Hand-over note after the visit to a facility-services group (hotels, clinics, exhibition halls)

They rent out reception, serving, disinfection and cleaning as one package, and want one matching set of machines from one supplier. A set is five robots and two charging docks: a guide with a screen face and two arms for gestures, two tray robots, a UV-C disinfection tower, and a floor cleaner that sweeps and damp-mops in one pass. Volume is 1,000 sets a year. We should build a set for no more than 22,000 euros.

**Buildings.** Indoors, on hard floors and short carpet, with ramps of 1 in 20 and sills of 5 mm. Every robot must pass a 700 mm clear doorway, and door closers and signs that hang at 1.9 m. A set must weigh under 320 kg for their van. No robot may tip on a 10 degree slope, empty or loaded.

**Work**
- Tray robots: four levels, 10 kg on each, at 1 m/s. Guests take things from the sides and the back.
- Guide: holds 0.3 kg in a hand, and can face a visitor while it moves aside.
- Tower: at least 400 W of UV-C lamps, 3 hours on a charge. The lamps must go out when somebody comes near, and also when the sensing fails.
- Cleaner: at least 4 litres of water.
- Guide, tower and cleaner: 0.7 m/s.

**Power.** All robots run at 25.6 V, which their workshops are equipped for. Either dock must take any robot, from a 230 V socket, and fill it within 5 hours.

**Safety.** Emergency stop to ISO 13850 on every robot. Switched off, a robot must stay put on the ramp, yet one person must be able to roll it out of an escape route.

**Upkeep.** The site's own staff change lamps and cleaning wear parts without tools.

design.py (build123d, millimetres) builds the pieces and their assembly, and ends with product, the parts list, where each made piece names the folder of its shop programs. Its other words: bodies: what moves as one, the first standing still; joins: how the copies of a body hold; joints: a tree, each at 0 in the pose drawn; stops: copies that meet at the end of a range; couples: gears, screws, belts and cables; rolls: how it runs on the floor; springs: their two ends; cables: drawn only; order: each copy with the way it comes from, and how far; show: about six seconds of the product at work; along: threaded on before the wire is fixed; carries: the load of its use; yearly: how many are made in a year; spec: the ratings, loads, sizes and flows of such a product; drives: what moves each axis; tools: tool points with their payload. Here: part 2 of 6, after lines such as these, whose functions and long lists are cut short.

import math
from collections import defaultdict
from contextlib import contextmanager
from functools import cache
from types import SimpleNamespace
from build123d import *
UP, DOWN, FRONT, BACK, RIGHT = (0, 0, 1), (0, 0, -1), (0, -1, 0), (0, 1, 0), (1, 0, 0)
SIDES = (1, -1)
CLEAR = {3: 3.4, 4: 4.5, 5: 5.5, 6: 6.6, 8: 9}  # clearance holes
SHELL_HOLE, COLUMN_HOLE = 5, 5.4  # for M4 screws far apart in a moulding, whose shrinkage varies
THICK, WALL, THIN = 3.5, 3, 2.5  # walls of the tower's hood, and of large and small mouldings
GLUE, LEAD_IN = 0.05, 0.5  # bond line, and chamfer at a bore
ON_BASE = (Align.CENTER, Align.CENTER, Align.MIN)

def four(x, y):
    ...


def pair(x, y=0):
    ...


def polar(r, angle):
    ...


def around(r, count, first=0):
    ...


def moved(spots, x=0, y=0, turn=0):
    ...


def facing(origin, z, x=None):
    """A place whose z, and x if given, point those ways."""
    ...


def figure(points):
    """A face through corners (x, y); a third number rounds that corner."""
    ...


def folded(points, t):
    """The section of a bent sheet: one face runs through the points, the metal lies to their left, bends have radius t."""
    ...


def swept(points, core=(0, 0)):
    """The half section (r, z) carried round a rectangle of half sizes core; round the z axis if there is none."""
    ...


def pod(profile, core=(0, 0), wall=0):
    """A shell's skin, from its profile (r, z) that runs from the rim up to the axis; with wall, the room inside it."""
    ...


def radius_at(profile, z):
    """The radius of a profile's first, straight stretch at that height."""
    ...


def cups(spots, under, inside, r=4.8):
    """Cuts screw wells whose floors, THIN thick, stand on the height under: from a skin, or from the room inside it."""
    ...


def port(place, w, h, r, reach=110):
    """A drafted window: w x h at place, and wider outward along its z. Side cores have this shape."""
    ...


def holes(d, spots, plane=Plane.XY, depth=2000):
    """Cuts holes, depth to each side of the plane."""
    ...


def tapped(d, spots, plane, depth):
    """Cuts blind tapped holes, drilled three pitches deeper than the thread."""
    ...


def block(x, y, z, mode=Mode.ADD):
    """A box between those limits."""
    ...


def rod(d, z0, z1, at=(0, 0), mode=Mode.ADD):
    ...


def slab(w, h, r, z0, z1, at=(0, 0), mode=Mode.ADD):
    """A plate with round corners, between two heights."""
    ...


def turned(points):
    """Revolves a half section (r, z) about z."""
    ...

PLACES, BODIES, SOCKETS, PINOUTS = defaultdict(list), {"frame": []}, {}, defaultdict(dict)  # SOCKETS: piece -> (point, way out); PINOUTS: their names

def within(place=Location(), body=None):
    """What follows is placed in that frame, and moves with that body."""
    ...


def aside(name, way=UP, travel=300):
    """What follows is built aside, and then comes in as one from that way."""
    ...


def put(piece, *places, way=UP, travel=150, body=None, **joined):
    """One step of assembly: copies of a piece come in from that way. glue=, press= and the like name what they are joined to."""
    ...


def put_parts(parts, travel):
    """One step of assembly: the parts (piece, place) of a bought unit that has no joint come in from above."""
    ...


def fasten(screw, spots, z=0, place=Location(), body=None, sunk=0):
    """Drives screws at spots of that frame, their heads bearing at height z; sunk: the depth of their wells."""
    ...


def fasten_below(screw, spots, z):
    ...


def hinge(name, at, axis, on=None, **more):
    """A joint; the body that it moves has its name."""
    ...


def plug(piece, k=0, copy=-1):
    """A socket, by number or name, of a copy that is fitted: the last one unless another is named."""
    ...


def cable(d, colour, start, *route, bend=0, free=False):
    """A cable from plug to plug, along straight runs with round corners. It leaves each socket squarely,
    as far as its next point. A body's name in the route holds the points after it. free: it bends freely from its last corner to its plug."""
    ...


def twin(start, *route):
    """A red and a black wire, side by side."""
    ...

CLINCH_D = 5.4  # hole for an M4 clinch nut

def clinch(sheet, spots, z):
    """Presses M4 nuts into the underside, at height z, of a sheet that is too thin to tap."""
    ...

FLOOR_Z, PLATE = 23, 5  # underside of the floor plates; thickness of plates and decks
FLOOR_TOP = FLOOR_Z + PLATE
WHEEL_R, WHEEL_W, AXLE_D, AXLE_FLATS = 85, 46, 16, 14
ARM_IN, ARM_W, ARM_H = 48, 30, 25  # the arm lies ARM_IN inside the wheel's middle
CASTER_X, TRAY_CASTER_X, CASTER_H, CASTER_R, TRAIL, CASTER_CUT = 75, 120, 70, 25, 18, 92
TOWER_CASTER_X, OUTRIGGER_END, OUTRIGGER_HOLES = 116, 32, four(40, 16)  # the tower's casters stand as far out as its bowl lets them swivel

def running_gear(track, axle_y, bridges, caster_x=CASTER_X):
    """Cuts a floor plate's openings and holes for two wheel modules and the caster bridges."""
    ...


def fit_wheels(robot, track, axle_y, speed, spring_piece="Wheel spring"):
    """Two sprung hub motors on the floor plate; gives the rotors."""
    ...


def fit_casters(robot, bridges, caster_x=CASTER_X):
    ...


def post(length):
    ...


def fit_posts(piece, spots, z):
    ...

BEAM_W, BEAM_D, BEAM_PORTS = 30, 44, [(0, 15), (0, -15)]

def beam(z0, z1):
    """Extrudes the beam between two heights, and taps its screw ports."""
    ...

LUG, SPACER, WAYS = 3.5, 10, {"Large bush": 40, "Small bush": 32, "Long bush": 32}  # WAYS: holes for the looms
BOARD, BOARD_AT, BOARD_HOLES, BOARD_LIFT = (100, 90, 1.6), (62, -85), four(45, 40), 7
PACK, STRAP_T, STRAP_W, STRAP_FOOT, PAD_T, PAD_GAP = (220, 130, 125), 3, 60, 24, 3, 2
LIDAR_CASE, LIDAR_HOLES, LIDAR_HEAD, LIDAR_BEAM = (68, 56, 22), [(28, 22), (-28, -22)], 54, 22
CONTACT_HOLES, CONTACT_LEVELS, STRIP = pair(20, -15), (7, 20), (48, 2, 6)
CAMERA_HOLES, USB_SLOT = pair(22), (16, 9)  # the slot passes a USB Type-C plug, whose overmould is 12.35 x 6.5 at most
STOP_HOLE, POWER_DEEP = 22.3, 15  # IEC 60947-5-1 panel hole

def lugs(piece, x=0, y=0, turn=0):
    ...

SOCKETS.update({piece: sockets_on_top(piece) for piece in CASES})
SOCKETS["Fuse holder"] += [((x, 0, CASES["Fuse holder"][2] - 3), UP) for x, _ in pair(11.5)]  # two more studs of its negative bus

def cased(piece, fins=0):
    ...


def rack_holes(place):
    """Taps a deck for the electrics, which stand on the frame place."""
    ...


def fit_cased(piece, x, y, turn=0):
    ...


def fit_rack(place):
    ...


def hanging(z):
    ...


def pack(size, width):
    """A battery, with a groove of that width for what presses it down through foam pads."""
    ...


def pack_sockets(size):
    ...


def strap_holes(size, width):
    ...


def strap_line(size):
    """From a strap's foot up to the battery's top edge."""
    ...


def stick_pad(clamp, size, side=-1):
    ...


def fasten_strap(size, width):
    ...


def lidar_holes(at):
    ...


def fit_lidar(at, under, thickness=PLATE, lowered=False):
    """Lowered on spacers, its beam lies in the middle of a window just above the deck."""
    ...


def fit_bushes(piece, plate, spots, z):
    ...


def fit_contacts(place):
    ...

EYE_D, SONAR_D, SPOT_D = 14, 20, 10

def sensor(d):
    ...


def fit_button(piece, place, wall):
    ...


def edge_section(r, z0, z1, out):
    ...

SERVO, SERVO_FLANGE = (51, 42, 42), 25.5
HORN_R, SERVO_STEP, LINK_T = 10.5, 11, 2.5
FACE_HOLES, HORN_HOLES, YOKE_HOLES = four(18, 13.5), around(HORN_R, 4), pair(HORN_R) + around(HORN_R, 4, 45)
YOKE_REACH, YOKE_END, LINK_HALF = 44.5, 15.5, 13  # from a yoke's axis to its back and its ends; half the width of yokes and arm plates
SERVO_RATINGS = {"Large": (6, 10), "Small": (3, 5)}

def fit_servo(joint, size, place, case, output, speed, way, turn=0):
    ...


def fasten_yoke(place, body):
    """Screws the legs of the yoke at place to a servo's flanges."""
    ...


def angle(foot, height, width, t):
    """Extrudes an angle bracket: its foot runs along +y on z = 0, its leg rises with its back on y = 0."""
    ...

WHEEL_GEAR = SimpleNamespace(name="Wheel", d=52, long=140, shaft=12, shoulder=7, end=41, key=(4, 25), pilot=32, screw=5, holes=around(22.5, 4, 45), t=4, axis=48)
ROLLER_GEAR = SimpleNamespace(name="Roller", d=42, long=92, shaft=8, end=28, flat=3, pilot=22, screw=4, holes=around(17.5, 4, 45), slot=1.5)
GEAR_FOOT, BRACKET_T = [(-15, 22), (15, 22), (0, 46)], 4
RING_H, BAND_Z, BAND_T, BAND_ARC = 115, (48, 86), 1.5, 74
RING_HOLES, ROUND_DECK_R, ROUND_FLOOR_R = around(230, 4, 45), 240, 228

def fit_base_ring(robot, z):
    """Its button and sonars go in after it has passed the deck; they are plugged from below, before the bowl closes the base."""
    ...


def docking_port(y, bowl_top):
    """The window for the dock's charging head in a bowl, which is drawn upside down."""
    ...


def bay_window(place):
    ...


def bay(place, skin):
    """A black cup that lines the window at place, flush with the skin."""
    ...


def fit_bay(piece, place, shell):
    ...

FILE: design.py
def make_light_strip():
    with BuildPart() as part:
        block((-80, 80), (-4, 4), (0, 4))
    return part.part


# Where cables plug in. The base board's plugs stand in a row along each long edge, and the lamps' at one end.
BOARD_PLUGS = {name: (-33 + 13.2 * (k % 6), 36 if k < 6 else -36) for k, name in
               enumerate(("coil", "bus", "computer", "stop", "out 1", "supply", "sonar", "bumper", "switch", "out 2", "out 3", "out 4"))} | {"lamps": (-42, 0)}
SOCKETS.update({
    "Base board": {name: ((*at, BOARD[2]), UP) for name, at in BOARD_PLUGS.items()},
    **dict.fromkeys(("Battery", "Tray battery"), pack_sockets(PACK)),
    "Power button": [((0, 0, -POWER_DEEP), DOWN)],
    "Release button": [((x, 0, -POWER_DEEP), DOWN) for x, _ in pair(4)],
    "Floor sensor": [((x, 0, -9), DOWN) for x, _ in pair(2.5)],
    "Hub stator": [((0, 0, -ARM_IN - ARM_W / 2 - 3), DOWN)],
    "Lidar": [((LIDAR_CASE[0] / 2, 0, -LIDAR_CASE[2] / 2), RIGHT)],
    "Contact block": [((20, -9, CONTACT_LEVELS[1]), FRONT)],
    "Contact strip": [((x, -11.5, 0), FRONT) for x, _ in pair(8)],
    "Depth camera": [((0, 0, -20), DOWN)],
    "Camera": [((0, 0, -9), DOWN)],
    "Stop button": [((0, 0, -30), DOWN)],
    "Band sonar": [((x, 0, -14), DOWN) for x, _ in pair(3)],
    "Light strip": [((80, 0, 2.5), RIGHT)],
    **{f"{gear.name} gearmotor": [((0, 0, -gear.long), DOWN)] for gear in (WHEEL_GEAR, ROLLER_GEAR)},
    **{f"{size} servo case": {"+x": ((SERVO[0] / 2, 0, 0), RIGHT), "-x": ((-SERVO[0] / 2, 0, 0), (-1, 0, 0)),
                              **{f"corner {s}": ((23.2, s * 18.7, 0), (*polar(1, s * 45), 0)) for s in SIDES},
                              **{f"{name}{k}": ((t * 20.5, 0, s * SERVO[2] / 2), (0, 0, s)) for name, s in (("+z", 1), ("-z", -1)) for k, t in enumerate(SIDES)}} for size in SERVO_RATINGS},
})


def wire_rack():
    """The jumpers between the units of a rack, each at its own height over the deck."""
    cable(5, "red", plug("Fuse holder", "drives"), (0, 0, 62), plug("Contactor", "in"))
    cable(5, "red", plug("Contactor", "out"), (0, 0, 58), plug("Motor driver", "plus"))
    cable(5, "black", plug("Motor driver", "minus"), (0, 0, 53), plug("Fuse holder", "driver minus"))
    cable(4, "black", plug("Fuse holder", "converter"), (0, 0, 40), plug("Converter", 2))
    cable(4, "black", plug("Converter", 0), (0, 0, 50), plug("Computer", 4))
    cable(3, "blue", plug("Base board", "bus"), (0, 0, 48), plug("Motor driver", "bus"))
    cable(3, "blue", plug("Base board", "computer"), (0, 0, 46), plug("Computer", 3))
    twin(plug("Fuse holder", "board"), (0, 0, 36), plug("Base board", "supply"))
    twin(plug("Base board", "coil"), (0, 0, 55), plug("Contactor", "coil"))


def chain(d, colour, piece, copies, *via):
    """Loops a cable from each of those copies to the next."""
    for first, second in zip(copies, copies[1:]):
        cable(d, colour, plug(piece, 0, first), *via, plug(piece, 1, second))


def upside_down(top):
    """The place of a shell that is moulded rim down and fitted rim up, at that height."""
    return Pos(0, 0, top) * Rot(0, 180, 0)


# ================================================================ the UV-C tower
TOWER_TRACK, TOWER_AXLE, TOWER_BRIDGES, TOWER_LIDAR = 370, 24, (-142, 142), (0, -170)
TOWER_RING_Z = 104
TOWER_DECK_Z = TOWER_RING_Z + RING_H - WALL  # top of the deck
TOWER_BOWL_TOP, BUMPER_Z = TOWER_RING_Z - 1, (73, 102)
TOWER_BOWL_H = TOWER_BOWL_TOP - FLOOR_Z + WALL
TOWER_BOWL = [(257, 0), (256.4, 32, 4), (240, 34, 4), (236, TOWER_BOWL_H, 5), (0, TOWER_BOWL_H)]
TOWER_POSTS, MAST_POSTS, TOWER_BOWL_HOLES = four(54, 194) + pair(182, -80), four(60, 145), four(78, 202) + pair(205, -70)
TOWER_CASTERS = [p for y in TOWER_BRIDGES for p in pair(TOWER_CASTER_X, y)]
BOWL_EYE, BOWL_SPOT = (0, -239, 55), facing((33, -237, 58), (0, *polar(-1, 25)), RIGHT)  # the floor sensor beside the camera looks 25 degrees down, 125 ahead
LEDGE_R, LEDGE_DEEP = 248, 33  # six more look straight down from the bowl's ledge under the bumper, outside all wheels
LEDGE_SENSORS = [Rot(0, 0, turn) * facing((LEDGE_R, 0, TOWER_BOWL_TOP - LEDGE_DEEP), DOWN, BACK) for turn in range(-60, 300, 60)]
TOWER_PACK, TOWER_STRAP_W = (250, 290, 226), 236
BALLASTS = [(46 * k, 0, 90) for k in range(-2, 3)]
BALLAST_ROW = [*(("Ballast", k) for k in range(4)), ("Small ballast", 0)]
LAMP_RELAY_AT, TOWER_WAYS = (0, 180), four(125, 150)
HOOD_Z, HOOD_TOP, HOOD_MOUTH, SLIT_MOUTH = 243, 665, 164, 212
SLIT_RING = [(254, TOWER_RING_Z + RING_H), (253, HOOD_Z, 4), (0, HOOD_Z)]
HOOD = [(263, HOOD_Z), (252, 420, 900), (215, 600, 300), (188, HOOD_TOP, 12), (0, HOOD_TOP)]
FLAT_X, FLAT_LEAN = 214, 6  # the hood's flats behind the side covers
TOWER_BAY = facing((0, -158, 594), BACK, RIGHT)
TOP_DECK_Z, TOP_DECK_R, COVER_R, COVER_T = HOOD_TOP - THICK, 180, 186, 6
COVER_HOLES, STOP_Z = four(84, 148), 520  # the stop button is on the back of the hood, outside the ring and below the lamps
TOWER_STOP = facing((0, radius_at(HOOD[1:], STOP_Z), STOP_Z), BACK, RIGHT) * Rot(math.degrees(math.atan2(HOOD[1][0] - HOOD[2][0], HOOD[2][1] - HOOD[1][1])), 0, 0)
TOWER_RELEASE = Rot(0, 0, -20) * TOWER_STOP  # the brakes' release button is beside it
LAMPS, LAMP_D, LAMP_LONG, LAMP_CAP, HOLDER_D = around(116, 8, 22.5), 26, 895, 44, 36  # T8 lamps with G13 caps
PLUNGE, PLUNGER_BORE = 35, 32  # a lamp is pushed down so far, which brings its top below the cap's rim, and is tilted out
PLUNGER_DEEP = PLUNGE + 17
LAMP_Z = TOP_DECK_Z + 1
COLUMN_TOP, COLUMN_FLATS, COLUMN_PORTS = LAMP_Z + LAMP_LONG + 1, 146, around(64, 4)
COLUMN = around(COLUMN_FLATS / 2 / math.cos(math.pi / 8), 8, 22.5)
COLUMN_VOID = [p for k in range(4) for p in moved([(70, -29), (70, -7), (58, -7), (58, 7), (70, 7), (70, 29)], turn=90 * k)]
FAN_AT, FAN_HOLES, LOOM_AT = (0, -18), [(25, 25), (-25, -25)], (0, 36)
RAIL_R, RAIL_Z, RAIL_D, RAIL_WALL, HOOP = 212, 998, 25, 1.5, 359.9  # the hoop's ends are butt-welded and ground; the weld is left as a slit
STAY_R, STAY_D, STAY_BEND, STAY_ANGLE = 151, 18, 60, 45
STAY_SPOTS = around(STAY_R, 4, 45)
STAY_SLANT = (RAIL_R - STAY_R - STAY_BEND * (1 - math.cos(math.radians(STAY_ANGLE)))) / math.sin(math.radians(STAY_ANGLE))
STAY_RISE = RAIL_Z - HOOD_TOP - COVER_T - STAY_BEND * math.sin(math.radians(STAY_ANGLE)) - STAY_SLANT * math.cos(math.radians(STAY_ANGLE))
STAY_TIP = facing((RAIL_R, 0, RAIL_Z), (-math.sin(math.radians(STAY_ANGLE)), 0, -math.cos(math.radians(STAY_ANGLE))), BACK)
CAP_Z, CAP_CORE = 1612, (61, 61)
TOWER_CAP = [(90, 1535), (88, CAP_Z, 12), (0, CAP_Z)]
CAP_HOLES_TOP, DETECTORS, AERIALS, AERIAL_STUB = around(126, 4, 45), around(153, 4, 45), pair(60), 8  # the detectors hang under the cap's corners
DETECTOR, DETECTOR_NECK, LENS, DETECTOR_KEY = (40, 26, 26), 22, (28, 16), (3.2, 13)  # housing and lens; width and reach of the keyway in an IEC 60947-5-1 hole
CAP_EYE, CAP_PROBE = (facing((x, -CAP_CORE[1] - radius_at(TOWER_CAP, z), z), FRONT, RIGHT) for x, z in ((0, 1573), (51, 1592)))
TOP_CAMERA_Y, TOP_CAMERA_DROP = -136, 22

# A side cover's frame: origin on its hinge, x down along the hood's flat, z outward
WING_HINGE, WING_LONG, WING_HALF, WING_R, WING_OPENS = 49, 400, 135, 43, 75  # hinge and swing
WING_RIM = 2 - WING_HINGE
WING = Pos(FLAT_X, 0, HOOD_Z) * Rot(0, 90 - FLAT_LEAN, 0) * Pos(-364, 0, WING_HINGE)
WING_PROFILE = [(55, WING_RIM), (53.8, WING_R, WING_R), (0, WING_R)]
WING_CORE, WING_MID = (WING_LONG / 2 - 55, WING_HALF - 55), WING_LONG / 2 - WING_R - 0.6
WING_CUPS, REFLECTOR_Z, REFLECTOR_T = moved(four(72, 48), 182), 29, 3
WING_WINDOW, WING_VENT = (266, 14), (250, 5)
WING_VENTS = [facing((150, s * (WING_CORE[1] + 47), 24), (0, s, 0), RIGHT) for s in SIDES]
WING_WINDOWS = [facing((150, s * (WING_CORE[1] + radius_at(WING_PROFILE, -11)), -11), (0, s, 0), RIGHT) for s in SIDES]
WING_FOOT, WING_WAYS, REFLECTOR_WAY = pair(12, 30), [(0, 0), (0, -90)], -45
WING_BRACKET = facing((SERVO[1] / 2, 0, -WING_HINGE), UP, FRONT)
SMALL_LAMPS, SMALL_LAMP, SMALL_LAMP_MID = (-72, -24, 24, 72), (16, 212), 182  # T5 lamps with G5 caps
SMALL_HOLDERS = [(SMALL_LAMP_MID + s * (SMALL_LAMP[1] / 2 + 5.2), y) for y in SMALL_LAMPS for s in SIDES]


def make_tower_floor():
    with BuildPart() as part:
        rod(2 * ROUND_FLOOR_R, FLOOR_Z, FLOOR_TOP)
        running_gear(TOWER_TRACK, TOWER_AXLE, TOWER_BRIDGES, TOWER_CASTER_X)
        for at in TOWER_CASTERS:  # the casters' openings run out to the edge
            with Locations(facing((*at, 0), UP, (*at, 0))):
                Box(CASTER_CUT, CASTER_CUT, 50, align=(Align.MIN, Align.CENTER, Align.MIN), mode=Mode.SUBTRACT)
        holes(CLEAR[6], TOWER_POSTS)
        holes(4, TOWER_BOWL_HOLES + moved(CONTACT_HOLES, 0, ROUND_FLOOR_R))
    return part.part


def make_tower_post():
    return post(TOWER_DECK_Z - PLATE - FLOOR_TOP)


def make_mast_post():
    return post(TOP_DECK_Z - PLATE - TOWER_DECK_Z)


def make_tower_deck():
    with BuildPart() as part:
        rod(2 * ROUND_DECK_R, TOWER_DECK_Z - PLATE, TOWER_DECK_Z)
        rack_holes(hanging(TOWER_DECK_Z - PLATE))
        lidar_holes(TOWER_LIDAR)
        holes(CLEAR[6], TOWER_POSTS + MAST_POSTS)
        holes(4, RING_HOLES + moved(strap_holes(TOWER_PACK, TOWER_STRAP_W), turn=90) + lugs("Contactor", *LAMP_RELAY_AT))
        holes(WAYS["Large bush"], TOWER_WAYS)
    return part.part


def make_tower_battery():
    with BuildPart() as part:
        add(pack(TOWER_PACK, TOWER_STRAP_W))
        for y in (-90, 90):
            slab(TOWER_STRAP_W - 20, 20, 6, TOWER_PACK[2] - 4, 300, (0, y), Mode.SUBTRACT)
    return part.part


BALLAST_HOLES = [p for at in BALLASTS for p in lugs("Ballast", *at)]


def make_ballast_shelf():
    with BuildPart() as part:
        side = strap_line(TOWER_PACK)
        extrude(Plane.YZ * folded(side + [(-y, z) for y, z in side[::-1]], STRAP_T), TOWER_STRAP_W / 2, both=True)
        holes(CLEAR[4], strap_holes(TOWER_PACK, TOWER_STRAP_W))
        holes(CLINCH_D, BALLAST_HOLES)
    return part.part


def make_ballast():
    return cased("Ballast")


BOWL_WAY = facing((0, TOWER_BOWL[0][0], TOWER_BOWL_TOP - sum(BUMPER_Z) / 2), BACK)  # for the bumper's lead
BOWL_HOLES = [(BOWL_WAY, 5), (hanging(TOWER_BOWL_TOP).inverse() * BOWL_SPOT, SPOT_D + 0.1)]


def bowl_port(at, d, bowl_top):
    """The window for a sensor that looks forward from a bowl, which is drawn upside down."""
    return port(facing((-at[0], at[1], bowl_top - at[2]), FRONT, RIGHT), d - 0.1, d - 0.1, d / 2 - 0.05)


def tower_bowl_ports():
    return [bowl_port(BOWL_EYE, EYE_D, TOWER_BOWL_TOP), docking_port(236, TOWER_BOWL_TOP)]


def make_tower_bowl():
    with BuildPart() as part:
        add(pod(TOWER_BOWL))
        add(pod(TOWER_BOWL, wall=WALL), mode=Mode.SUBTRACT)
        holes(380, [(0, 0)])
        holes(CASTER_CUT, TOWER_CASTERS)
        slab(TOWER_TRACK + WHEEL_W + 8, 144, 12, 60, 100, (0, TOWER_AXLE), Mode.SUBTRACT)
        holes(12, TOWER_POSTS)
        holes(SHELL_HOLE, TOWER_BOWL_HOLES)
        add(tower_bowl_ports(), mode=Mode.SUBTRACT)
        holes(SPOT_D + 0.1, around(LEDGE_R, len(LEDGE_SENSORS)), Plane.XY.offset(LEDGE_DEEP), 6)
        for place, d in BOWL_HOLES:
            holes(d, [(0, 0)], Plane(place), 7.5)
    return part.part


def make_tower_bumper():
    with BuildPart() as part:
        turned(edge_section(TOWER_BOWL[0][0], *BUMPER_Z, 18))
    return part.part


@cache
def slit_ring_body(wall=0):
    with BuildPart() as part:
        add(pod(SLIT_RING, wall=wall))
        cups(RING_HOLES, SLIT_RING[0][1], wall)
    return part.part


def make_slit_ring():
    """The base lidar's window: a black grade that passes infrared."""
    with BuildPart() as part:
        add(slit_ring_body())
        add(slit_ring_body(WALL), mode=Mode.SUBTRACT)
        holes(2 * SLIT_MOUTH, [(0, 0)])
        holes(SHELL_HOLE, RING_HOLES)
    return part.part


@cache
def hood_body(wall=0):
    with BuildPart() as part:
        add(pod(HOOD, wall=wall))
        for turn in (0, 180):
            split(bisect_by=Plane(Rot(0, 0, turn) * WING * Pos(0, 0, -WING_HINGE - wall)), keep=Keep.BOTTOM)
    return part.part


def wing_foot_holes(d, depth):
    for turn in (0, 180):
        holes(d, WING_FOOT, Plane(Rot(0, 0, turn) * WING * WING_BRACKET), depth)


def hood_vents():
    return [port(facing((0, 205, z), BACK, RIGHT), 150, 6, 2.9) for z in range(330, 480, 15)]


def make_tower_hood():
    with BuildPart() as part:
        add(hood_body())
        add(hood_body(THICK), mode=Mode.SUBTRACT)
        rod(2 * HOOD_MOUTH, TOP_DECK_Z - 1, HOOD_TOP + 1, mode=Mode.SUBTRACT)
        holes(SHELL_HOLE, COVER_HOLES, Plane.XY.offset(HOOD_TOP), 4)
        add([bay_window(TOWER_BAY), *hood_vents()], mode=Mode.SUBTRACT)
        for place in (TOWER_STOP, TOWER_RELEASE):
            holes(STOP_HOLE, [(0, 0)], Plane(place), 8)
        wing_foot_holes(CLEAR[4], 6)
        for turn in (0, 180):
            holes(10, WING_WAYS, Plane(Rot(0, 0, turn) * WING * Pos(0, 0, -WING_HINGE)), 6)
    return part.part


def make_tower_bay():
    return bay(TOWER_BAY, hood_body())


def make_top_deck():
    """A disc with two ears, bent down to lie behind the hood's flats."""
    ear = (WING * Pos(64, 0, -WING_HINGE - THICK)).position
    corner = ear.X - (TOP_DECK_Z - ear.Z) * math.tan(math.radians(FLAT_LEAN))
    with BuildPart() as part:
        rod(2 * TOP_DECK_R, TOP_DECK_Z - PLATE, TOP_DECK_Z)
        block((12 - corner, corner - 12), (TOWER_BAY.position.Y + 3, 200), (0, 700), Mode.INTERSECT)  # the camera bay passes its front when the hood is lifted
        extrude(Plane.XZ * folded([(ear.X, ear.Z), (corner, TOP_DECK_Z), (-corner, TOP_DECK_Z), (-ear.X, ear.Z)], PLATE), 26, both=True)
        slab(36, 72, 8, 0, 700, (0, TOWER_BAY.position.Y), Mode.SUBTRACT)  # and the camera's plug passes this notch
        wing_foot_holes(4, 10)
        for turn in (0, 180):
            holes(9, WING_WAYS[:1], Plane(Rot(0, 0, turn) * WING * Pos(0, 0, -WING_HINGE)), 10)
        holes(CLEAR[6], MAST_POSTS + COLUMN_PORTS)
        holes(4, COVER_HOLES + moved(FAN_HOLES, *FAN_AT))
        holes(HOLDER_D, LAMPS)
        holes(56, [FAN_AT])
        holes(WAYS["Small bush"], [LOOM_AT])
        holes(17, STAY_SPOTS)
    return part.part


def make_fan():
    with BuildPart() as part:
        slab(60, 60, 4, 0, 25)
        holes(56, [(0, 0)])
        rod(26, 1, 24)
        for k in range(7):
            with Locations(Rot(0, 0, k * 360 / 7) * Pos(20.5, 0, 12.5) * Rot(40, 0, 0)):
                Box(17, 1.2, 18)
        for z in (0, 23.5):
            for x in range(-24, 25, 8):
                block((x - 0.75, x + 0.75), (-29, 29), (z, z + 1.5))
        holes(CLEAR[4], four(*FAN_HOLES[0]))
    return part.part


def make_tower_column():
    with BuildPart() as part:
        extrude(Pos(0, 0, TOP_DECK_Z) * figure(COLUMN), COLUMN_TOP - TOP_DECK_Z, dir=UP)
        extrude(Pos(0, 0, TOP_DECK_Z) * figure(COLUMN_VOID), COLUMN_TOP - TOP_DECK_Z, dir=UP, mode=Mode.SUBTRACT)
        holes(5, COLUMN_PORTS)
        for z in (TOP_DECK_Z, COLUMN_TOP):
            holes(6, COLUMN_PORTS, Plane.XY.offset(z), 20)
    return part.part


def lamp_holder(back):
    """Its flange bears on z = 0, and two barbed tongues catch behind the plate. back: its outline behind the flange, from the axis."""
    cup, body, seat = LAMP_D / 2 + 0.5, HOLDER_D / 2 - 0.1, PLATE + 1
    turned([*back, (21, -3), (21, 0), (body, 0), (body, 2), (cup + 2, 2), (cup + 2, seat + 4), (cup, seat + 4), (cup, seat), (0, seat)])
    for turn in (-15, 165):
        tongue = figure([(body - 1, 0), (body, 0), (body, PLATE), (body + 0.5, PLATE), (body - 0.4, PLATE + 4), (body - 1, PLATE + 4)])
        revolve(Rot(0, 0, turn) * (Plane.XZ * tongue), Axis.Z, 30)
    holes(2.6, pair(6.35), Plane.XY.offset(seat), 7)


def make_lamp_holder():
    with BuildPart() as part:
        lamp_holder([(0, -3)])
    return part.part


def make_plunger_holder():
    # Its cup is a sprung plunger that sinks into the bore; the two are drawn in one
    with BuildPart() as part:
        lamp_holder([(0, -PLUNGER_DEEP), (HOLDER_D / 2, -PLUNGER_DEEP), (HOLDER_D / 2, -3)])
        revolve(Plane.XZ * figure([(PLUNGER_BORE / 2 - 0.5, -PLUNGE), (PLUNGER_BORE / 2, -PLUNGE), (PLUNGER_BORE / 2, 3), (PLUNGER_BORE / 2 - 0.5, 3)]), Axis.Z, mode=Mode.SUBTRACT)
    return part.part


def make_main_lamp():
    with BuildPart() as part:
        rod(LAMP_D, LAMP_CAP, LAMP_LONG - LAMP_CAP)
    return part.part


def make_lamp_cap():
    with BuildPart() as part:
        rod(LAMP_D + 0.4, 0, LAMP_CAP)
        for at in pair(6.35):
            rod(2.4, -6.5, 0, at)
    return part.part


def make_deck_cover():
    with BuildPart() as part:
        rod(2 * COVER_R, HOOD_TOP, HOOD_TOP + COVER_T)
        extrude(figure([(1.015 * x, 1.015 * y, 3) for x, y in COLUMN]), 700, dir=UP, mode=Mode.SUBTRACT)
        holes(HOLDER_D + 2, LAMPS)
        holes(CLEAR[8], STAY_SPOTS)
        holes(CLEAR[4], COVER_HOLES)
    return part.part


def make_guard_ring():
    with BuildPart() as part:
        with BuildSketch(Plane.XZ), Locations((RAIL_R, RAIL_Z)):
            Circle(RAIL_D / 2)
            Circle(RAIL_D / 2 - RAIL_WALL, mode=Mode.SUBTRACT)
        revolve(axis=Axis.Z, revolution_arc=HOOP)
        for k in range(4):
            with Locations(Rot(0, 0, 45 + 90 * k) * STAY_TIP):
                Cylinder(STAY_D / 2, 30, align=ON_BASE, mode=Mode.SUBTRACT)
    return part.part


def make_ring_stay():
    foot = HOOD_TOP + COVER_T
    with BuildPart() as part:
        with BuildLine(Plane.XZ):
            rise = Line((STAY_R, foot), (STAY_R, foot + STAY_RISE))
            bend = JernArc(rise @ 1, rise % 1, STAY_BEND, -STAY_ANGLE)
            Line(bend @ 1, (RAIL_R, RAIL_Z))
        with BuildSketch(Plane((STAY_R, 0, foot))):
            Circle(STAY_D / 2)
        sweep()
        tapped(8, [(STAY_R, 0)], Plane.XY.offset(foot), 16)
    return part.part


def make_top_plate():
    with BuildPart() as part:
        slab(292, 292, 85, COLUMN_TOP, COLUMN_TOP + PLATE)
        holes(HOLDER_D, LAMPS)
        holes(90, [(0, 0)])
        holes(CLEAR[6], COLUMN_PORTS)
        holes(4, CAP_HOLES_TOP)
        holes(CLEAR[3], moved(CAMERA_HOLES, 0, TOP_CAMERA_Y))
        slab(*USB_SLOT, 3, COLUMN_TOP, CAP_Z, (0, TOP_CAMERA_Y), Mode.SUBTRACT)
        holes(STOP_HOLE, DETECTORS)
        with Locations(*(facing((*at, COLUMN_TOP), UP, (*at, 0)) for at in DETECTORS)):
            Box(*DETECTOR_KEY[::-1], PLATE, align=(Align.MAX, Align.CENTER, Align.MIN), mode=Mode.SUBTRACT)
    return part.part


def make_top_camera():
    with BuildPart() as part:
        slab(60, 18, 3, -TOP_CAMERA_DROP - 4, 0)
        extrude(Plane.XZ * figure([(x, y - TOP_CAMERA_DROP - 13, 8) for x, y in four(60, 9)]), 10, both=True)
        holes(3, CAMERA_HOLES, depth=8)
    return part.part


LENS_AT = facing((0, DETECTOR[1] / 2, DETECTOR_NECK + DETECTOR[2] / 2 + 1), BACK, RIGHT)


def make_person_detector():
    """It hangs along +z, and its key turns +y outward. Every lamp lies behind its metal housing, and none can shine on its lens."""
    width, reach = DETECTOR_KEY
    with BuildPart() as part:
        turned([(0, -POWER_DEEP), (9, -POWER_DEEP), (9, -12), (11, -12), (11, 0), (13, 0), (13, DETECTOR_NECK), (0, DETECTOR_NECK)])
        block((0.1 - width / 2, width / 2 - 0.1), (0.2 - reach, 0), (-3, 0))
        slab(*DETECTOR[:2], 4, DETECTOR_NECK, DETECTOR_NECK + DETECTOR[2])
        add(LENS_AT * make_detector_lens(), mode=Mode.SUBTRACT)
    return part.part


def make_detector_lens():
    """A flat Fresnel lens, flush with the housing."""
    with BuildPart() as part:
        slab(*LENS, 4, -1, 0)
    return part.part


def make_aerial():
    with BuildPart() as part:
        turned([(0, -10), (AERIAL_STUB / 2, -10), (AERIAL_STUB / 2, 0), (7, 0), (7, 28, 6), (0, 28)])
    return part.part


def make_air_probe():
    return sensor(EYE_D)


@cache
def tower_cap_body(wall=0):
    with BuildPart() as part:
        add(pod(TOWER_CAP, CAP_CORE, wall))
        cups(CAP_HOLES_TOP, COLUMN_TOP + PLATE, wall)
    return part.part


def make_tower_cap():
    with BuildPart() as part:
        add(tower_cap_body())
        add(tower_cap_body(WALL), mode=Mode.SUBTRACT)
        holes(CLEAR[4], CAP_HOLES_TOP)
        lidar_holes((0, 0))
        holes(AERIAL_STUB + 0.1, AERIALS)
        for place in (CAP_EYE, CAP_PROBE):
            holes(EYE_D + 0.1, [(0, 0)], Plane(place), 6)
    return part.part


@cache
def wing_body(wall=0):
    with BuildPart() as part:
        add(Pos(WING_MID, 0) * pod(WING_PROFILE, WING_CORE, wall))
        cups(WING_CUPS, REFLECTOR_Z + REFLECTOR_T, wall)
    return part.part


def wing_ports():
    """A window and a vent in each side."""
    return [p for window, vent in zip(WING_WINDOWS, WING_VENTS) for p in (port(window, *WING_WINDOW, 6), port(vent, *WING_VENT, 2.4))]


def make_side_cover():
    with BuildPart() as part:
        add(wing_body())
        add(wing_body(WALL), mode=Mode.SUBTRACT)
        # The top is cut back to swing clear of the hood.
        extrude(Plane.XZ * figure([(-60, -4), (-WING_R + WALL + 1, -4), (-WING_R + 8, -25, 30), (-8, WING_RIM), (-8, WING_RIM - 5), (-60, WING_RIM - 5)]), 200, both=True, mode=Mode.SUBTRACT)
        holes(CLEAR[4], WING_CUPS)
        add(wing_ports(), mode=Mode.SUBTRACT)
    return part.part


def make_lamp_window():
    with BuildPart() as part:
        slab(WING_WINDOW[0] + 0.1, WING_WINDOW[1] + 0.1, 6.05, -WALL, 0)
    return part.part


def make_wing_bracket():
    with BuildPart() as part:
        angle(42, WING_HINGE + SERVO_STEP + 7, 40, BRACKET_T)
        holes(CLEAR[3], moved(around(SERVO_STEP, 4), 0, WING_HINGE), Plane.XZ)
        holes(CLEAR[4], WING_FOOT)
    return part.part


def make_reflector():
    top = REFLECTOR_Z + REFLECTOR_T
    with BuildPart() as part:
        extrude(Plane.XZ * folded([(318, top), (YOKE_REACH, top), (YOKE_REACH, -LINK_HALF)], REFLECTOR_T), 92, both=True)
        holes(3, pair(HORN_R), Plane.YZ)
        holes(9, [(REFLECTOR_WAY, 0)], Plane.YZ)
        holes(CLINCH_D, WING_CUPS)
        holes(7, SMALL_HOLDERS)
    return part.part


def make_small_lamp_holder():
    """It stands on z = 0."""
    with BuildPart() as part:
        extrude(Plane.YZ * figure([(-9, 0), (9, 0), (9, 25, 8), (-9, 25, 8)]), 5, both=True)
        turned([(2.4, 0), (3.4, 0), (3.4, -REFLECTOR_T), (3.85, -REFLECTOR_T), (3.1, -6.5), (2.4, -6.5)])
        block((-5, 5), (-1.2, 1.2), (-7, 0), Mode.SUBTRACT)
        holes(2.5, moved(pair(2.4), 0, 16), Plane.YZ)
    return part.part


def make_base_lamp():
    d, length = SMALL_LAMP
    with BuildPart() as part:
        rod(d, -length / 2, length / 2)
        for at in pair(2.4):
            rod(2.4, -length / 2 - 7, length / 2 + 7, at)
    return part.part


SOCKETS.update({
    "Tower battery": pack_sockets(TOWER_PACK),
    "Tower bumper": [((0, TOWER_BOWL[0][0], sum(BUMPER_Z) / 2), FRONT)],
    "Fan": [((30, 0, 12), RIGHT)],
    "Lamp holder": [((0, y, -3), DOWN) for y in (6, -6)],
    "Plunger holder": [((0, y, -PLUNGER_DEEP), DOWN) for y in (6, -6)],
    "Small lamp holder": [((s * 5, y, 5), (s, 0, 0)) for s in SIDES for y in (4, -4)],
    "Top camera": [((0, 0, 0), UP)],
    "Person detector": [((x, 0, -POWER_DEEP), DOWN) for x, _ in pair(4)],
    "Aerial": [((0, 0, -10), DOWN)],
    "Air probe": SOCKETS["Camera"],
})


def fit_side_cover(side):
    joint = hinge(f"tower {side} cover", (0, 0, 0), FRONT, range=[0, WING_OPENS])
    with within(WING_BRACKET):
        put("Wing bracket", travel=80)
        fasten("Button screw M4x12", WING_FOOT, BRACKET_T)
    fit_servo(joint, "Large", facing((0, 0, 0), BACK, UP), "frame", joint, 30, UP)
    fasten("Button screw M3x8", around(SERVO_STEP, 4), place=facing((SERVO[1] / 2 + BRACKET_T, 0, 0), RIGHT, UP))
    yoke = Rot(0, 0, 180)
    with within(body=joint):
        with aside(f"{joint} lamps", UP, 120):
            plate = put("Reflector")
            clinch(plate, WING_CUPS, REFLECTOR_Z)
            put("Long grommet", facing((YOKE_REACH, REFLECTOR_WAY, 0), (-1, 0, 0)), way=(-1, 0, 0), travel=20, press=plate)
            put("Yoke", yoke, way=(-1, 0, 0))
            fasten("Button screw M3x6", pair(HORN_R), place=facing((YOKE_REACH - LINK_T, 0, 0), (-1, 0, 0), BACK))
            for k, y in enumerate(SMALL_LAMPS):
                with aside(f"{joint} lamp {k + 1}", DOWN, 50):
                    put("Base lamp", facing((SMALL_LAMP_MID, y, REFLECTOR_Z - 16), RIGHT, BACK))
                    for s, p in zip(SIDES, SMALL_HOLDERS[2 * k:]):
                        put("Small lamp holder", facing((*p, REFLECTOR_Z), DOWN, RIGHT), way=(s, 0, 0), travel=15, snap=plate)
        fasten_yoke(yoke, joint)
        with aside(f"{joint} shell", UP, 120):
            shell = put("Side cover")
            for place in WING_WINDOWS:
                with within(place):
                    put("Lamp window", travel=20, glue=shell)
        fasten("Button screw M4x8", WING_CUPS, REFLECTOR_Z + REFLECTOR_T + THIN)


def wire_side_cover(cover, socket):
    """The lamps' feed crosses to the cover along the hinge's axis, where it only twists."""
    holder, way = "Small lamp holder", WING_WAYS[1][1]
    for first in (-8, -6, -4):
        cable(2, "white", plug(holder, 1, first), plug(holder, 0, first + 2))
        cable(2, "white", plug(holder, 3, first + 1), plug(holder, 2, first + 3))
    cable(2, "white", plug(holder, 1, -2), cover, (306, 0, 24), (306, 88, 24), (58, 88, 24), (58, 0, 24), plug(holder, 3))
    twin(plug("Small ballast", socket), (60, 0, -150), (0, way, -100), (0, way, 0), cover, (0, REFLECTOR_WAY, 0), (56, REFLECTOR_WAY, 0), (56, -76, 0), (56, 0, 0), plug(holder, 2, -7))

def build_tower():
    """Lamps are changed from the side, without tools. For battery and ballasts, the side covers come off, and deck cover and hood slide up the mast;
    the leads of the hood's camera and buttons part at couplers above the slit ring. The floor plate unscrews from below, and bares the electrics."""
    put("Tower floor")
    fit_casters("tower", TOWER_BRIDGES, TOWER_CASTER_X)
    fit_wheels("tower", TOWER_TRACK, TOWER_AXLE, 800, "Light wheel spring")
    fit_contacts(Pos(0, ROUND_FLOOR_R, FLOOR_TOP))
    fit_posts("Tower post", TOWER_POSTS, FLOOR_TOP)
    with aside("tower deck"):
        fit_bushes("Large bush", put("Tower deck"), TOWER_WAYS, TOWER_DECK_Z)
        fit_posts("Mast post", MAST_POSTS, TOWER_DECK_Z)
        fit_rack(hanging(TOWER_DECK_Z - PLATE))
        fit_lidar(TOWER_LIDAR, TOWER_DECK_Z - PLATE)
    fasten("Button screw M6x16", TOWER_POSTS, TOWER_DECK_Z)
    fit_base_ring("tower", TOWER_RING_Z)
    with aside("tower bowl", DOWN):
        bowl = put("Tower bowl", upside_down(TOWER_BOWL_TOP))
        put("Tower bumper", way=DOWN, glue=bowl)
        put("Camera", facing(BOWL_EYE, FRONT), way=FRONT, travel=50, glue=bowl)
        with within(BOWL_SPOT):
            put("Floor sensor", travel=50, glue=bowl)
        put("Floor sensor", *LEDGE_SENSORS, way=DOWN, travel=70, glue=bowl)
    fasten_below("Button screw M4x8", TOWER_BOWL_HOLES, FLOOR_Z - WALL)
    with within(Pos(0, 0, TOWER_DECK_Z)):
        fit_cased("Contactor", *LAMP_RELAY_AT)
        with within(Rot(0, 0, 90)):
            put("Tower battery", travel=250)
            with aside("ballast shelf", travel=250):
                shelf = put("Ballast shelf")
                clinch(shelf, BALLAST_HOLES, TOWER_PACK[2])
                for s in SIDES:
                    stick_pad(shelf, TOWER_PACK, s)
            fasten_strap(TOWER_PACK, TOWER_STRAP_W)
            with within(Pos(0, 0, TOWER_PACK[2] + STRAP_T)):
                for (piece, _), at in zip(BALLAST_ROW, BALLASTS):
                    fit_cased(piece, *at)
    put("Slit ring", travel=500)
    fasten("Button screw M4x10", RING_HOLES, SLIT_RING[0][1] + THIN)
    with aside("mast"):
        deck = put("Top deck")
        fit_bushes("Small bush", deck, [LOOM_AT], TOP_DECK_Z)
        for turn in (0, 180):
            with within(Rot(0, 0, turn) * WING * facing((0, 0, -WING_HINGE - THICK - PLATE), DOWN)):
                put("Long grommet", travel=20, press=deck)
        put("Tower column")
        fasten_below("Button screw M6x20", COLUMN_PORTS, TOP_DECK_Z - PLATE)
        put("Plunger holder", *(Pos(*p, TOP_DECK_Z - PLATE) for p in LAMPS), way=DOWN, snap=deck)
        put("Fan", Pos(*FAN_AT, TOP_DECK_Z - PLATE - 25), way=DOWN)
        fasten_below("Cap screw M4x30", moved(FAN_HOLES, *FAN_AT), TOP_DECK_Z - PLATE - 25)
    fasten("Button screw M6x16", MAST_POSTS, TOP_DECK_Z)
    with aside("tower hood", travel=1400):
        fit_bay("Tower bay", TOWER_BAY, put("Tower hood"))
        for piece, place in (("Stop button", TOWER_STOP), ("Release button", TOWER_RELEASE)):
            fit_button(piece, place, THICK + 0.45)
    with aside("tower rail", travel=1000):
        put("Deck cover")
        with aside("rail weldment"):
            ring = put("Guard ring")
            for k in range(4):
                with within(Rot(0, 0, 45 + 90 * k)):
                    put("Ring stay", way=tuple(STAY_TIP.z_axis.direction), travel=30, weld=ring)  # TIG, all round; the seams are polished afterwards
        fasten_below("Cap screw M8x20", STAY_SPOTS, HOOD_TOP)
    fasten("Button screw M4x14", COVER_HOLES, HOOD_TOP + COVER_T)
    for turn, side, socket in ((0, "left", 0), (180, "right", 5)):
        with within(Rot(0, 0, turn) * WING):
            fit_side_cover(side)
            wire_side_cover(f"tower {side} cover", socket)
    with aside("tower top"):
        plate = put("Top plate")
        put("Top camera", Pos(0, TOP_CAMERA_Y, COLUMN_TOP), way=DOWN)
        fasten("Button screw M3x10", moved(CAMERA_HOLES, 0, TOP_CAMERA_Y), COLUMN_TOP + PLATE)
        for at in DETECTORS:
            with within(facing((*at, COLUMN_TOP), DOWN, (-at[1], at[0], 0))):
                put_parts([("Person detector", Pos()), ("Detector lens", LENS_AT)], 40)
                put("Button nut", Pos(0, 0, -PLATE), way=DOWN, travel=35)
    fasten("Button screw M6x20", COLUMN_PORTS, COLUMN_TOP + PLATE)
    for at in LAMPS:
        with within(Pos(*at, LAMP_Z)):
            put_parts([("Main lamp", Pos()), ("Lamp cap", Pos()), ("Lamp cap", upside_down(LAMP_LONG))], 950)
    put("Lamp holder", *(facing((*p, COLUMN_TOP + PLATE), DOWN, RIGHT) for p in LAMPS), snap=plate)
    for piece in ("Plunger holder", "Lamp holder"):
        for first in range(0, len(LAMPS), 2):
            chain(3, "white", piece, (first, first + 1))
    chain(2.5, "grey", "Person detector", range(len(DETECTORS)), (0, 0, CAP_Z - 22))
    for k, neighbours in enumerate(zip(BALLAST_ROW, BALLAST_ROW[1:])):
        for colour, socket in (("red", 2), ("black", 8)):
            cable(4, colour, *(plug(piece, socket - k % 2, copy) for piece, copy in neighbours))
    with aside("tower cap"):
        cap = put("Tower cap")
        fit_lidar((0, 0), CAP_Z - WALL, WALL)
        put("Aerial", *(Pos(*p, CAP_Z) for p in AERIALS), glue=cap)
        for piece, place in (("Camera", CAP_EYE), ("Air probe", CAP_PROBE)):
            put(piece, place, way=FRONT, travel=30, glue=cap)
    fasten("Button screw M4x8", CAP_HOLES_TOP, COLUMN_TOP + PLATE + THIN)


# ================================================================ the guide
GUIDE_RING_Z = 92
GUIDE_DECK_Z = GUIDE_RING_Z + RING_H - WALL
GUIDE_BOWL_TOP = GUIDE_RING_Z - 0.5
GUIDE_BOWL_H = GUIDE_BOWL_TOP - FLOOR_Z + WALL
GUIDE_BOWL = [(257, 0), (255, 34, 40), (238, GUIDE_BOWL_H, 8), (0, GUIDE_BOWL_H)]
OMNI_R, OMNI_OUT, OMNI_TURNS = FLOOR_TOP + WHEEL_GEAR.axis, 188, (0, 120, 240)
OMNI_Z, OMNI_HALF = 28, 14  # from the gearmotor's face to the wheel's middle; half the hub's width
BOWL_EYES = [(x, -254, 58) for x, _ in pair(12)]
OMNI_MOUNTS = [Rot(0, 0, a) * Pos(0, OMNI_Z - WHEEL_GEAR.t - OMNI_OUT, FLOOR_TOP) for a in OMNI_TURNS]
GUIDE_POSTS = [p for a in OMNI_TURNS for p in moved(pair(100, -165), turn=a)]
GUIDE_BOWL_HOLES = [p for a in OMNI_TURNS for p in moved(pair(42, 208), turn=a)]
GUIDE_LIDAR, GUIDE_PACK_Y, GUIDE_WAYS = (0, -182), 96, four(150, 60)
SKIRT_Z, SKIRT_TOP, BELT_Z = GUIDE_RING_Z + RING_H + 10, 706, (630, 680)
SKIRT = [(254, SKIRT_Z), (245, 330, 1200), (209, 550, 600), (172, 655, 90), (122, SKIRT_TOP, 20), (0, SKIRT_TOP)]
SPIGOT_H, WINDOW_MOUTH = 7, 236  # a spigot on the lidar window centres the skirt's rim
LIDAR_WINDOW = [(253.2, GUIDE_RING_Z + RING_H), (253, SKIRT_Z, 0.5), (249.7, SKIRT_Z), (248.7, SKIRT_Z + SPIGOT_H), (0, SKIRT_Z + SPIGOT_H)]
HATCH, HATCH_BACK, HATCH_Z = (300, 170), 165, 318  # the battery's hatch in the back of the skirt
HATCH_CUPS, HATCH_FOOT, HATCH_PLACE = four(130, 55), [(0, 17), (0, 30)], facing((0, HATCH_BACK, HATCH_Z), BACK, RIGHT)
GUIDE_BAY = facing((0, -140, 567), BACK, RIGHT)
TRUNK_Y, SHOULDER_AXIS_Z, GLOBE_R, FACE_LEAN = -35, 955, 212, 30
SPINE_TOP, SKIRT_HOLES, SKIRT_BRACKET_HOLES = 890, pair(58, TRUNK_Y), (18, 36)
WAIST_Y, WAIST_TOP, WAIST_RIM, WAIST_TILT = -20, 820, 789.5, 8.4
SKIRT_T = 4  # the wall that its long flow needs
SKIRT_GATE, WAIST_GATE = (0, 64), (0, 44)  # each has a relief hole for the other's gate stub
WAIST = [(152, 0), (116, WAIST_TOP - 745, 50), (113, WAIST_TOP - SKIRT_TOP, 4), (0, WAIST_TOP - SKIRT_TOP)]

# The globe's frame has its z toward the face
TRUNK = Pos(0, TRUNK_Y, SHOULDER_AXIS_Z)
GLOBE = TRUNK * Rot(90 - FACE_LEAN, 0, 0)
GLOBE_REAR = GLOBE * Rot(0, 180, 0)
BEAM_OUT, BEAM_T, BEAM_EAR, GLOBE_FLAT, GLOBE_HOLES = 182, 4, 52, 182.55, four(20, 40)  # the crossbeam in the globe
BEAM_HALF, BEAM_RIB = 32, (150, 40)  # half width of its web; half length and height of the flange along its back
GLOBE_RIBS, RIB_PROUD = (55, 90, 125, 235, 305), 8  # ribs of the rear half reach into the front one, and keep the seam flush
CHIN_DROP, CHIN = 34, (54, 18)
CHIN_PLACE = TRUNK * Rot(CHIN_DROP, 0, 0) * facing((0, -GLOBE_R, 0), FRONT, RIGHT)
GUIDE_STOP, GUIDE_RELEASE = (Rot(-32, turn, 0) * Pos(0, 0, math.sqrt(GLOBE_R ** 2 - 11 ** 2)) for turn in (0, 13))  # side by side on the back of the globe
CROWN, CROWN_CORE, CROWN_Y = [(66, 1112), (64, 1172, 14), (26, 1192, 70), (0, 1192)], (30, 0), 14
HEAD_OUT, HEAD_R, FACE_Z, FACE_R, NOD = 70, 175, 70, 159, 20
HEAD_GAP, BEZEL_FOOT = 2, 2  # the grey bezel round the face runs on inside the globe, as a socket for the head
BEZEL_R, GLOBE_MOUTH = HEAD_R + HEAD_GAP + WALL, 121  # the globe ends there in a flat lip round the bezel
HEAD = GLOBE * Pos(0, 0, HEAD_OUT)
HEAD_CUPS, HEAD_PLATE_T, HEAD_EYE = four(52, 104), PLATE, (0, -116)  # behind the face
HEAD_SCREEN, FACE_WINDOW = (268, 158), (258, 146)  # an 11.6 inch module, and the window round its active area of 257 x 144
VESA_75 = four(37.5, 37.5)
FACE_WAY, SPEAKER_D = (0, 80), 28
GUIDE_SPEAKERS = [Rot(-12, s * 28, 0) * Pos(0, 0, math.sqrt(GLOBE_R ** 2 - SPEAKER_D ** 2 / 4)) for s in SIDES]  # in the back of the globe
NECK_BACK = HEAD.position.Y + SERVO[1] / 2
NECK_RISE = HEAD.position.Z - SPINE_TOP - BEAM_T

# An arm, from its shoulder down
PITCH_X = BEAM_OUT + SERVO[2] / 2
ARM_X = PITCH_X + SERVO_FLANGE + YOKE_REACH
SADDLE_DROP, ELBOW_Z, WRIST_Z = 32.5, -180, -292  # the servos under the covers
TWIST_Z = -SADDLE_DROP - SERVO_FLANGE
COLLAR_X = 186
SHOULDER_RING = [(101, 0), (100, 9, 7), (0, 9)]
CAP_END = PITCH_X + SERVO[2] / 2 + THIN - COLLAR_X - 9
SHOULDER_CAP = [(74, 0), (66, 13, 22), (36, CAP_END, 6), (0, CAP_END)]
DIAGONAL = FACE_HOLES[::2]
BALL_R, BALL_SKIRT, BALL_CUPS = 40, 43, [(0, SERVO_STEP), (0, -SERVO_STEP)]
COVER_SLOTS, SLOT_W = (SERVO_FLANGE + LINK_T / 2, 0, -SERVO_FLANGE - LINK_T / 2), 4.9  # for two links and the cable; under 5, they admit no child's finger
SLEEVE_TOP = TWIST_Z + SERVO[2] / 2 + THIN
UPPER_SLEEVE = [(36.6, ELBOW_Z + 26), (34.5, SLEEVE_TOP, 3.5), (0, SLEEVE_TOP)]
FOREARM_TOP = ELBOW_Z - BALL_SKIRT - 1
FOREARM_LONG = FOREARM_TOP - (WRIST_Z - SERVO[2] / 2 - THIN)
FOREARM_SLEEVE = [(40.4, 0), (39.8, 30, 250), (34, FOREARM_LONG, 3.5), (0, FOREARM_LONG)]
HUB_TOP, HUB_D, HUB_H = WRIST_Z - SERVO_FLANGE, 59.4, 12
HAND_R, HAND_WALL, CUFF, PALM_END, PALM = 32, 2, 16, 80, (15, 30)
FINGERS = [(0, -21, 128), (0, -7, 140), (0, 7, 140), (0, 21, 128)]  # x, y, tip
THUMB = (-21, 0, 92)


def make_guide_floor():
    with BuildPart() as part:
        rod(2 * ROUND_FLOOR_R, FLOOR_Z, FLOOR_TOP)
        for turn, mount in zip(OMNI_TURNS, OMNI_MOUNTS):
            extrude(Rot(0, 0, turn) * Pos(0, -OMNI_OUT - 26) * figure([(*p, 8) for p in four(68, 50)]), 50, dir=UP, mode=Mode.SUBTRACT)
            holes(CLEAR[5], GEAR_FOOT, Plane(mount))
        holes(CLEAR[6], GUIDE_POSTS)
        holes(4, GUIDE_BOWL_HOLES + moved(CONTACT_HOLES, 0, ROUND_FLOOR_R))
    return part.part


def make_guide_post():
    return post(GUIDE_DECK_Z - PLATE - FLOOR_TOP)


def make_omni_wheel():
    """Its axis is z."""
    # Its sixteen barrel rollers turn freely, but are drawn in one with the hub
    with BuildPart() as part:
        bore = WHEEL_GEAR.shaft / 2 + 0.02
        back = WHEEL_GEAR.shoulder - OMNI_Z
        turned([(bore, back + LEAD_IN), (bore + LEAD_IN, back), (13, back), (13, -OMNI_HALF), (62.5, -OMNI_HALF), (62.5, OMNI_HALF), (bore, OMNI_HALF)])
        block((0, bore + 1.8), (-WHEEL_GEAR.key[0] / 2 - 0.01, WHEEL_GEAR.key[0] / 2 + 0.01), (back, OMNI_HALF), Mode.SUBTRACT)
        for row, z in enumerate((-9.8, 9.8)):
            for k in range(8):
                with Locations(Rot(0, 0, 45 * k + 22.5 * row) * Pos(OMNI_R - 9.4, 0, z) * Rot(90, 0, 0) * Rot(0, 0, 180)):
                    add(swept([(0, -17), (7, -17), (9.4, -3), (9.4, 3), (7, 17), (0, 17)]))
    return part.part


def guide_bowl_ports():
    return [*(bowl_port(at, EYE_D, GUIDE_BOWL_TOP) for at in BOWL_EYES), docking_port(236, GUIDE_BOWL_TOP)]


def make_guide_bowl():
    with BuildPart() as part:
        add(pod(GUIDE_BOWL))
        add(pod(GUIDE_BOWL, wall=WALL), mode=Mode.SUBTRACT)
        holes(404, [(0, 0)])
        for turn in OMNI_TURNS:
            extrude(Rot(0, 0, turn) * Pos(0, -OMNI_OUT, GUIDE_BOWL_H - 6) * figure([(*p, 8) for p in four(64, 26)]), 9, dir=UP, mode=Mode.SUBTRACT)
        holes(SHELL_HOLE, GUIDE_BOWL_HOLES)
        add(guide_bowl_ports(), mode=Mode.SUBTRACT)
    return part.part


def make_guide_deck():
    with BuildPart() as part:
        rod(2 * ROUND_DECK_R, GUIDE_DECK_Z - PLATE, GUIDE_DECK_Z)
        rack_holes(hanging(GUIDE_DECK_Z - PLATE))
        lidar_holes(GUIDE_LIDAR)
        holes(CLEAR[6], GUIDE_POSTS + moved(BEAM_PORTS, 0, TRUNK_Y))
        holes(4, RING_HOLES + moved(strap_holes(PACK, STRAP_W), 0, GUIDE_PACK_Y))
        holes(4, [p for x, y in pair(HATCH_CUPS[0][0], HATCH_BACK) for p in moved(HATCH_FOOT, x, y, 180)])
        holes(WAYS["Large bush"], GUIDE_WAYS)
    return part.part


def make_spine():
    with BuildPart() as part:
        beam(GUIDE_DECK_Z, SPINE_TOP)
        holes(4, [(0, SKIRT_TOP - SKIRT_T - z) for z in SKIRT_BRACKET_HOLES], Plane.YZ)
    return part.part


def make_skirt_bracket():
    with BuildPart() as part:
        angle(54, 44, 24, BRACKET_T)
        holes(CLEAR[4], [(0, z) for z in SKIRT_BRACKET_HOLES], Plane.XZ)
        holes(4, [(0, SKIRT_HOLES[0][0] - BEAM_W / 2)])
    return part.part


def make_lidar_window():
    """A tinted grade that passes infrared."""
    with BuildPart() as part:
        add(pod(LIDAR_WINDOW))
        add(pod(LIDAR_WINDOW, wall=WALL), mode=Mode.SUBTRACT)
        holes(2 * WINDOW_MOUTH, [(0, 0)])
    return part.part


def hatch_port():
    return port(HATCH_PLACE, *HATCH, 20)


def make_skirt():
    with BuildPart() as part:
        add(pod(SKIRT))
        add(pod(SKIRT, wall=SKIRT_T), mode=Mode.SUBTRACT)
        add([bay_window(GUIDE_BAY), hatch_port()], mode=Mode.SUBTRACT)
        holes(84, [(0, TRUNK_Y + 5)])
        holes(CLEAR[4], SKIRT_HOLES)
        holes(8, [WAIST_GATE])
    return part.part


@cache
def hatch_body(wall=0):
    with BuildPart() as part:
        add(HATCH_PLACE.inverse() * pod(SKIRT, wall=wall))
        if not wall:
            add(pod([(20, 0), (19, 95), (0, 95)], (HATCH[0] / 2 - 20, HATCH[1] / 2 - 20)), mode=Mode.INTERSECT)
        cups(HATCH_CUPS, 0, wall)
    return part.part


def make_battery_hatch():
    with BuildPart() as part:
        add(hatch_body())
        add(hatch_body(WALL), mode=Mode.SUBTRACT)
        holes(CLEAR[4], HATCH_CUPS)
    return part.part


def make_hatch_bracket():
    heights = [HATCH_Z + s * HATCH_CUPS[0][1] - GUIDE_DECK_Z for s in SIDES]
    with BuildPart() as part:
        angle(38, heights[0] + 9, 20, BRACKET_T)
        holes(4, [(0, z) for z in heights], Plane.XZ)
        holes(CLEAR[4], HATCH_FOOT)
    return part.part


def make_guide_bay():
    return bay(GUIDE_BAY, pod(SKIRT))


def belt_skin():
    with BuildPart() as part:
        add(pod(SKIRT, wall=-THIN))
        block((-300, 300), (-300, 300), BELT_Z, Mode.INTERSECT)
    return part.part


def make_belt():
    with BuildPart() as part:
        add(belt_skin())
        add(pod(SKIRT, wall=-GLUE), mode=Mode.SUBTRACT)
    return part.part


def make_waist():
    with BuildPart() as part:
        add(pod(WAIST))
        add(pod(WAIST, wall=WALL), mode=Mode.SUBTRACT)
        split(bisect_by=Plane(Pos(0, 0, WAIST_TOP - WAIST_RIM) * Rot(-WAIST_TILT, 0, 0)))
        holes(84, [(0, TRUNK_Y + 5 - WAIST_Y)])
        holes(CLEAR[4], moved(SKIRT_HOLES, 0, -WAIST_Y))
        holes(8, moved([SKIRT_GATE], 0, -WAIST_Y))
    return part.part


@cache
def globe_body(wall=0):
    """Half of the globe, with a drafted flat at each shoulder."""
    with BuildPart() as part:
        with Locations(Rot(0, 0, 45)):
            Sphere(GLOBE_R - wall, arc_size1=-3 if wall else 0, align=None)
        for s in SIDES:
            split(bisect_by=Plane(Pos(s * (GLOBE_FLAT + WALL - wall), 0) * Rot(0, s * 89.4, 0)), keep=Keep.BOTTOM)
    return part.part


def globe_half():
    add(globe_body())
    add(globe_body(WALL), mode=Mode.SUBTRACT)
    holes(66, [(0, 0)], Plane.YZ)
    holes(CLEAR[4], GLOBE_HOLES[:2], Plane.YZ)


def chin_port():
    return port(facing((GLOBE.inverse() * CHIN_PLACE).position + Vector(0, 12, 0), FRONT, RIGHT), CHIN[0] - 9, CHIN[1] - 6, 5)


def spine_port():
    return port(facing((GLOBE_REAR.inverse() * TRUNK * Pos(0, 4, -GLOBE_R)).position + Vector(0, 40, 0), FRONT, RIGHT), 84, 82, 38)


def globe_front_skin():
    with BuildPart() as part:
        add(globe_body())
        split(bisect_by=Plane.XY.offset(GLOBE_MOUTH), keep=Keep.BOTTOM)
    return part.part


def make_globe_front():
    with BuildPart() as part:
        globe_half()
        split(bisect_by=Plane.XY.offset(GLOBE_MOUTH), keep=Keep.BOTTOM)
        with Locations(Pos(0, 0, HEAD_OUT) * Rot(0, 0, 45)):
            Sphere(BEZEL_R + GLUE, mode=Mode.SUBTRACT)
        add(chin_port(), mode=Mode.SUBTRACT)
    return part.part


def face_bezel_skin():
    with BuildPart() as part:
        with Locations(Rot(0, 0, 45)):
            Sphere(BEZEL_R)
        block((-200, 200), (-200, 200), (BEZEL_FOOT, FACE_Z), Mode.INTERSECT)
    return part.part


def make_face_bezel():
    """A sphere about the nod's axis. It overlaps the head's shell by 8 or more at both ends of the nod, so the gap between them never opens."""
    with BuildPart() as part:
        add(face_bezel_skin())
        with Locations(Rot(0, 0, 45)):
            Sphere(HEAD_R + HEAD_GAP, mode=Mode.SUBTRACT)
    return part.part


def make_globe_rear():
    with BuildPart() as part:
        globe_half()
        inner = GLOBE_R - WALL
        with BuildPart(mode=Mode.PRIVATE) as rib:
            side = [(inner - 6, -RIB_PROUD), (inner - 2, -RIB_PROUD), (inner - 0.3, 0), (inner + 1.5, 0), (inner, 25), (inner - 7, 59)]
            extrude(Plane.XZ * figure(side), 3, both=True)
            extrude(Plane.YZ * figure([(0.75, -RIB_PROUD), (1.45, 60), (-1.45, 60), (-0.75, -RIB_PROUD)]), GLOBE_R, dir=RIGHT, mode=Mode.INTERSECT)
        with Locations(*(Rot(0, 0, turn) for turn in GLOBE_RIBS)):
            add(rib.part)
        add(spine_port(), mode=Mode.SUBTRACT)
        for place in (GUIDE_STOP, GUIDE_RELEASE):
            holes(STOP_HOLE, [(0, 0)], Plane(place), 8)
        for place in GUIDE_SPEAKERS:
            holes(SPEAKER_D, [(0, 0)], Plane(place), 8)
    return part.part


def make_speaker():
    return sensor(SPEAKER_D - 0.1)


def make_chin_camera():
    with BuildPart() as part:
        slab(*CHIN, CHIN[1] / 2, -3, 1.2)
        with Locations(Pos(0, 0, -GLOBE_R) * Rot(90, 0, 0)):
            Sphere(GLOBE_R + GLUE, mode=Mode.SUBTRACT)
        slab(CHIN[0] - 16, 7, 2, -10.5, 0.5)
        holes(7, [(0, 0)], Plane.XY.offset(1.2), 0.4)
    return part.part


def make_crown():
    with BuildPart() as part:
        add(pod(CROWN, CROWN_CORE))
        add(pod(CROWN, CROWN_CORE, THIN), mode=Mode.SUBTRACT)
        with Locations(Pos(0, -CROWN_Y) * TRUNK * Rot(90, 90, 0)):
            Sphere(GLOBE_R + GLUE, mode=Mode.SUBTRACT)
    return part.part


def make_crossbeam():
    """Its origin is the middle of the shoulder axis."""
    low = SPINE_TOP - SHOULDER_AXIS_Z
    with BuildSketch(Plane.YZ) as outline:
        Circle(BEAM_EAR)
        with Locations((0, low)):
            Rectangle(2 * BEAM_HALF, -2 * low)
    with BuildPart() as part:
        extrude(Plane.XZ * folded([(-BEAM_OUT, 60), (-BEAM_OUT, low), (BEAM_OUT, low), (BEAM_OUT, 60)], BEAM_T), 60, both=True)
        extrude(outline.sketch, 200, both=True, mode=Mode.INTERSECT)
        back = BEAM_HALF + 2 * BEAM_T
        extrude(Plane.YZ * folded([(0, low), (back, low), (back, low + BEAM_RIB[1])], BEAM_T), BEAM_RIB[0], both=True)
        holes(32, [(0, 0)], Plane.YZ)
        extrude(Plane.YZ * figure([(*p, 4) for p in four(5, 26)]), 200, both=True, mode=Mode.SUBTRACT)
        holes(CLEAR[3], [(y, x) for x, y in FACE_HOLES], Plane.YZ)
        holes(4, moved(GLOBE_HOLES, turn=90 - FACE_LEAN), Plane.YZ)
        holes(CLEAR[6], BEAM_PORTS)
    return part.part
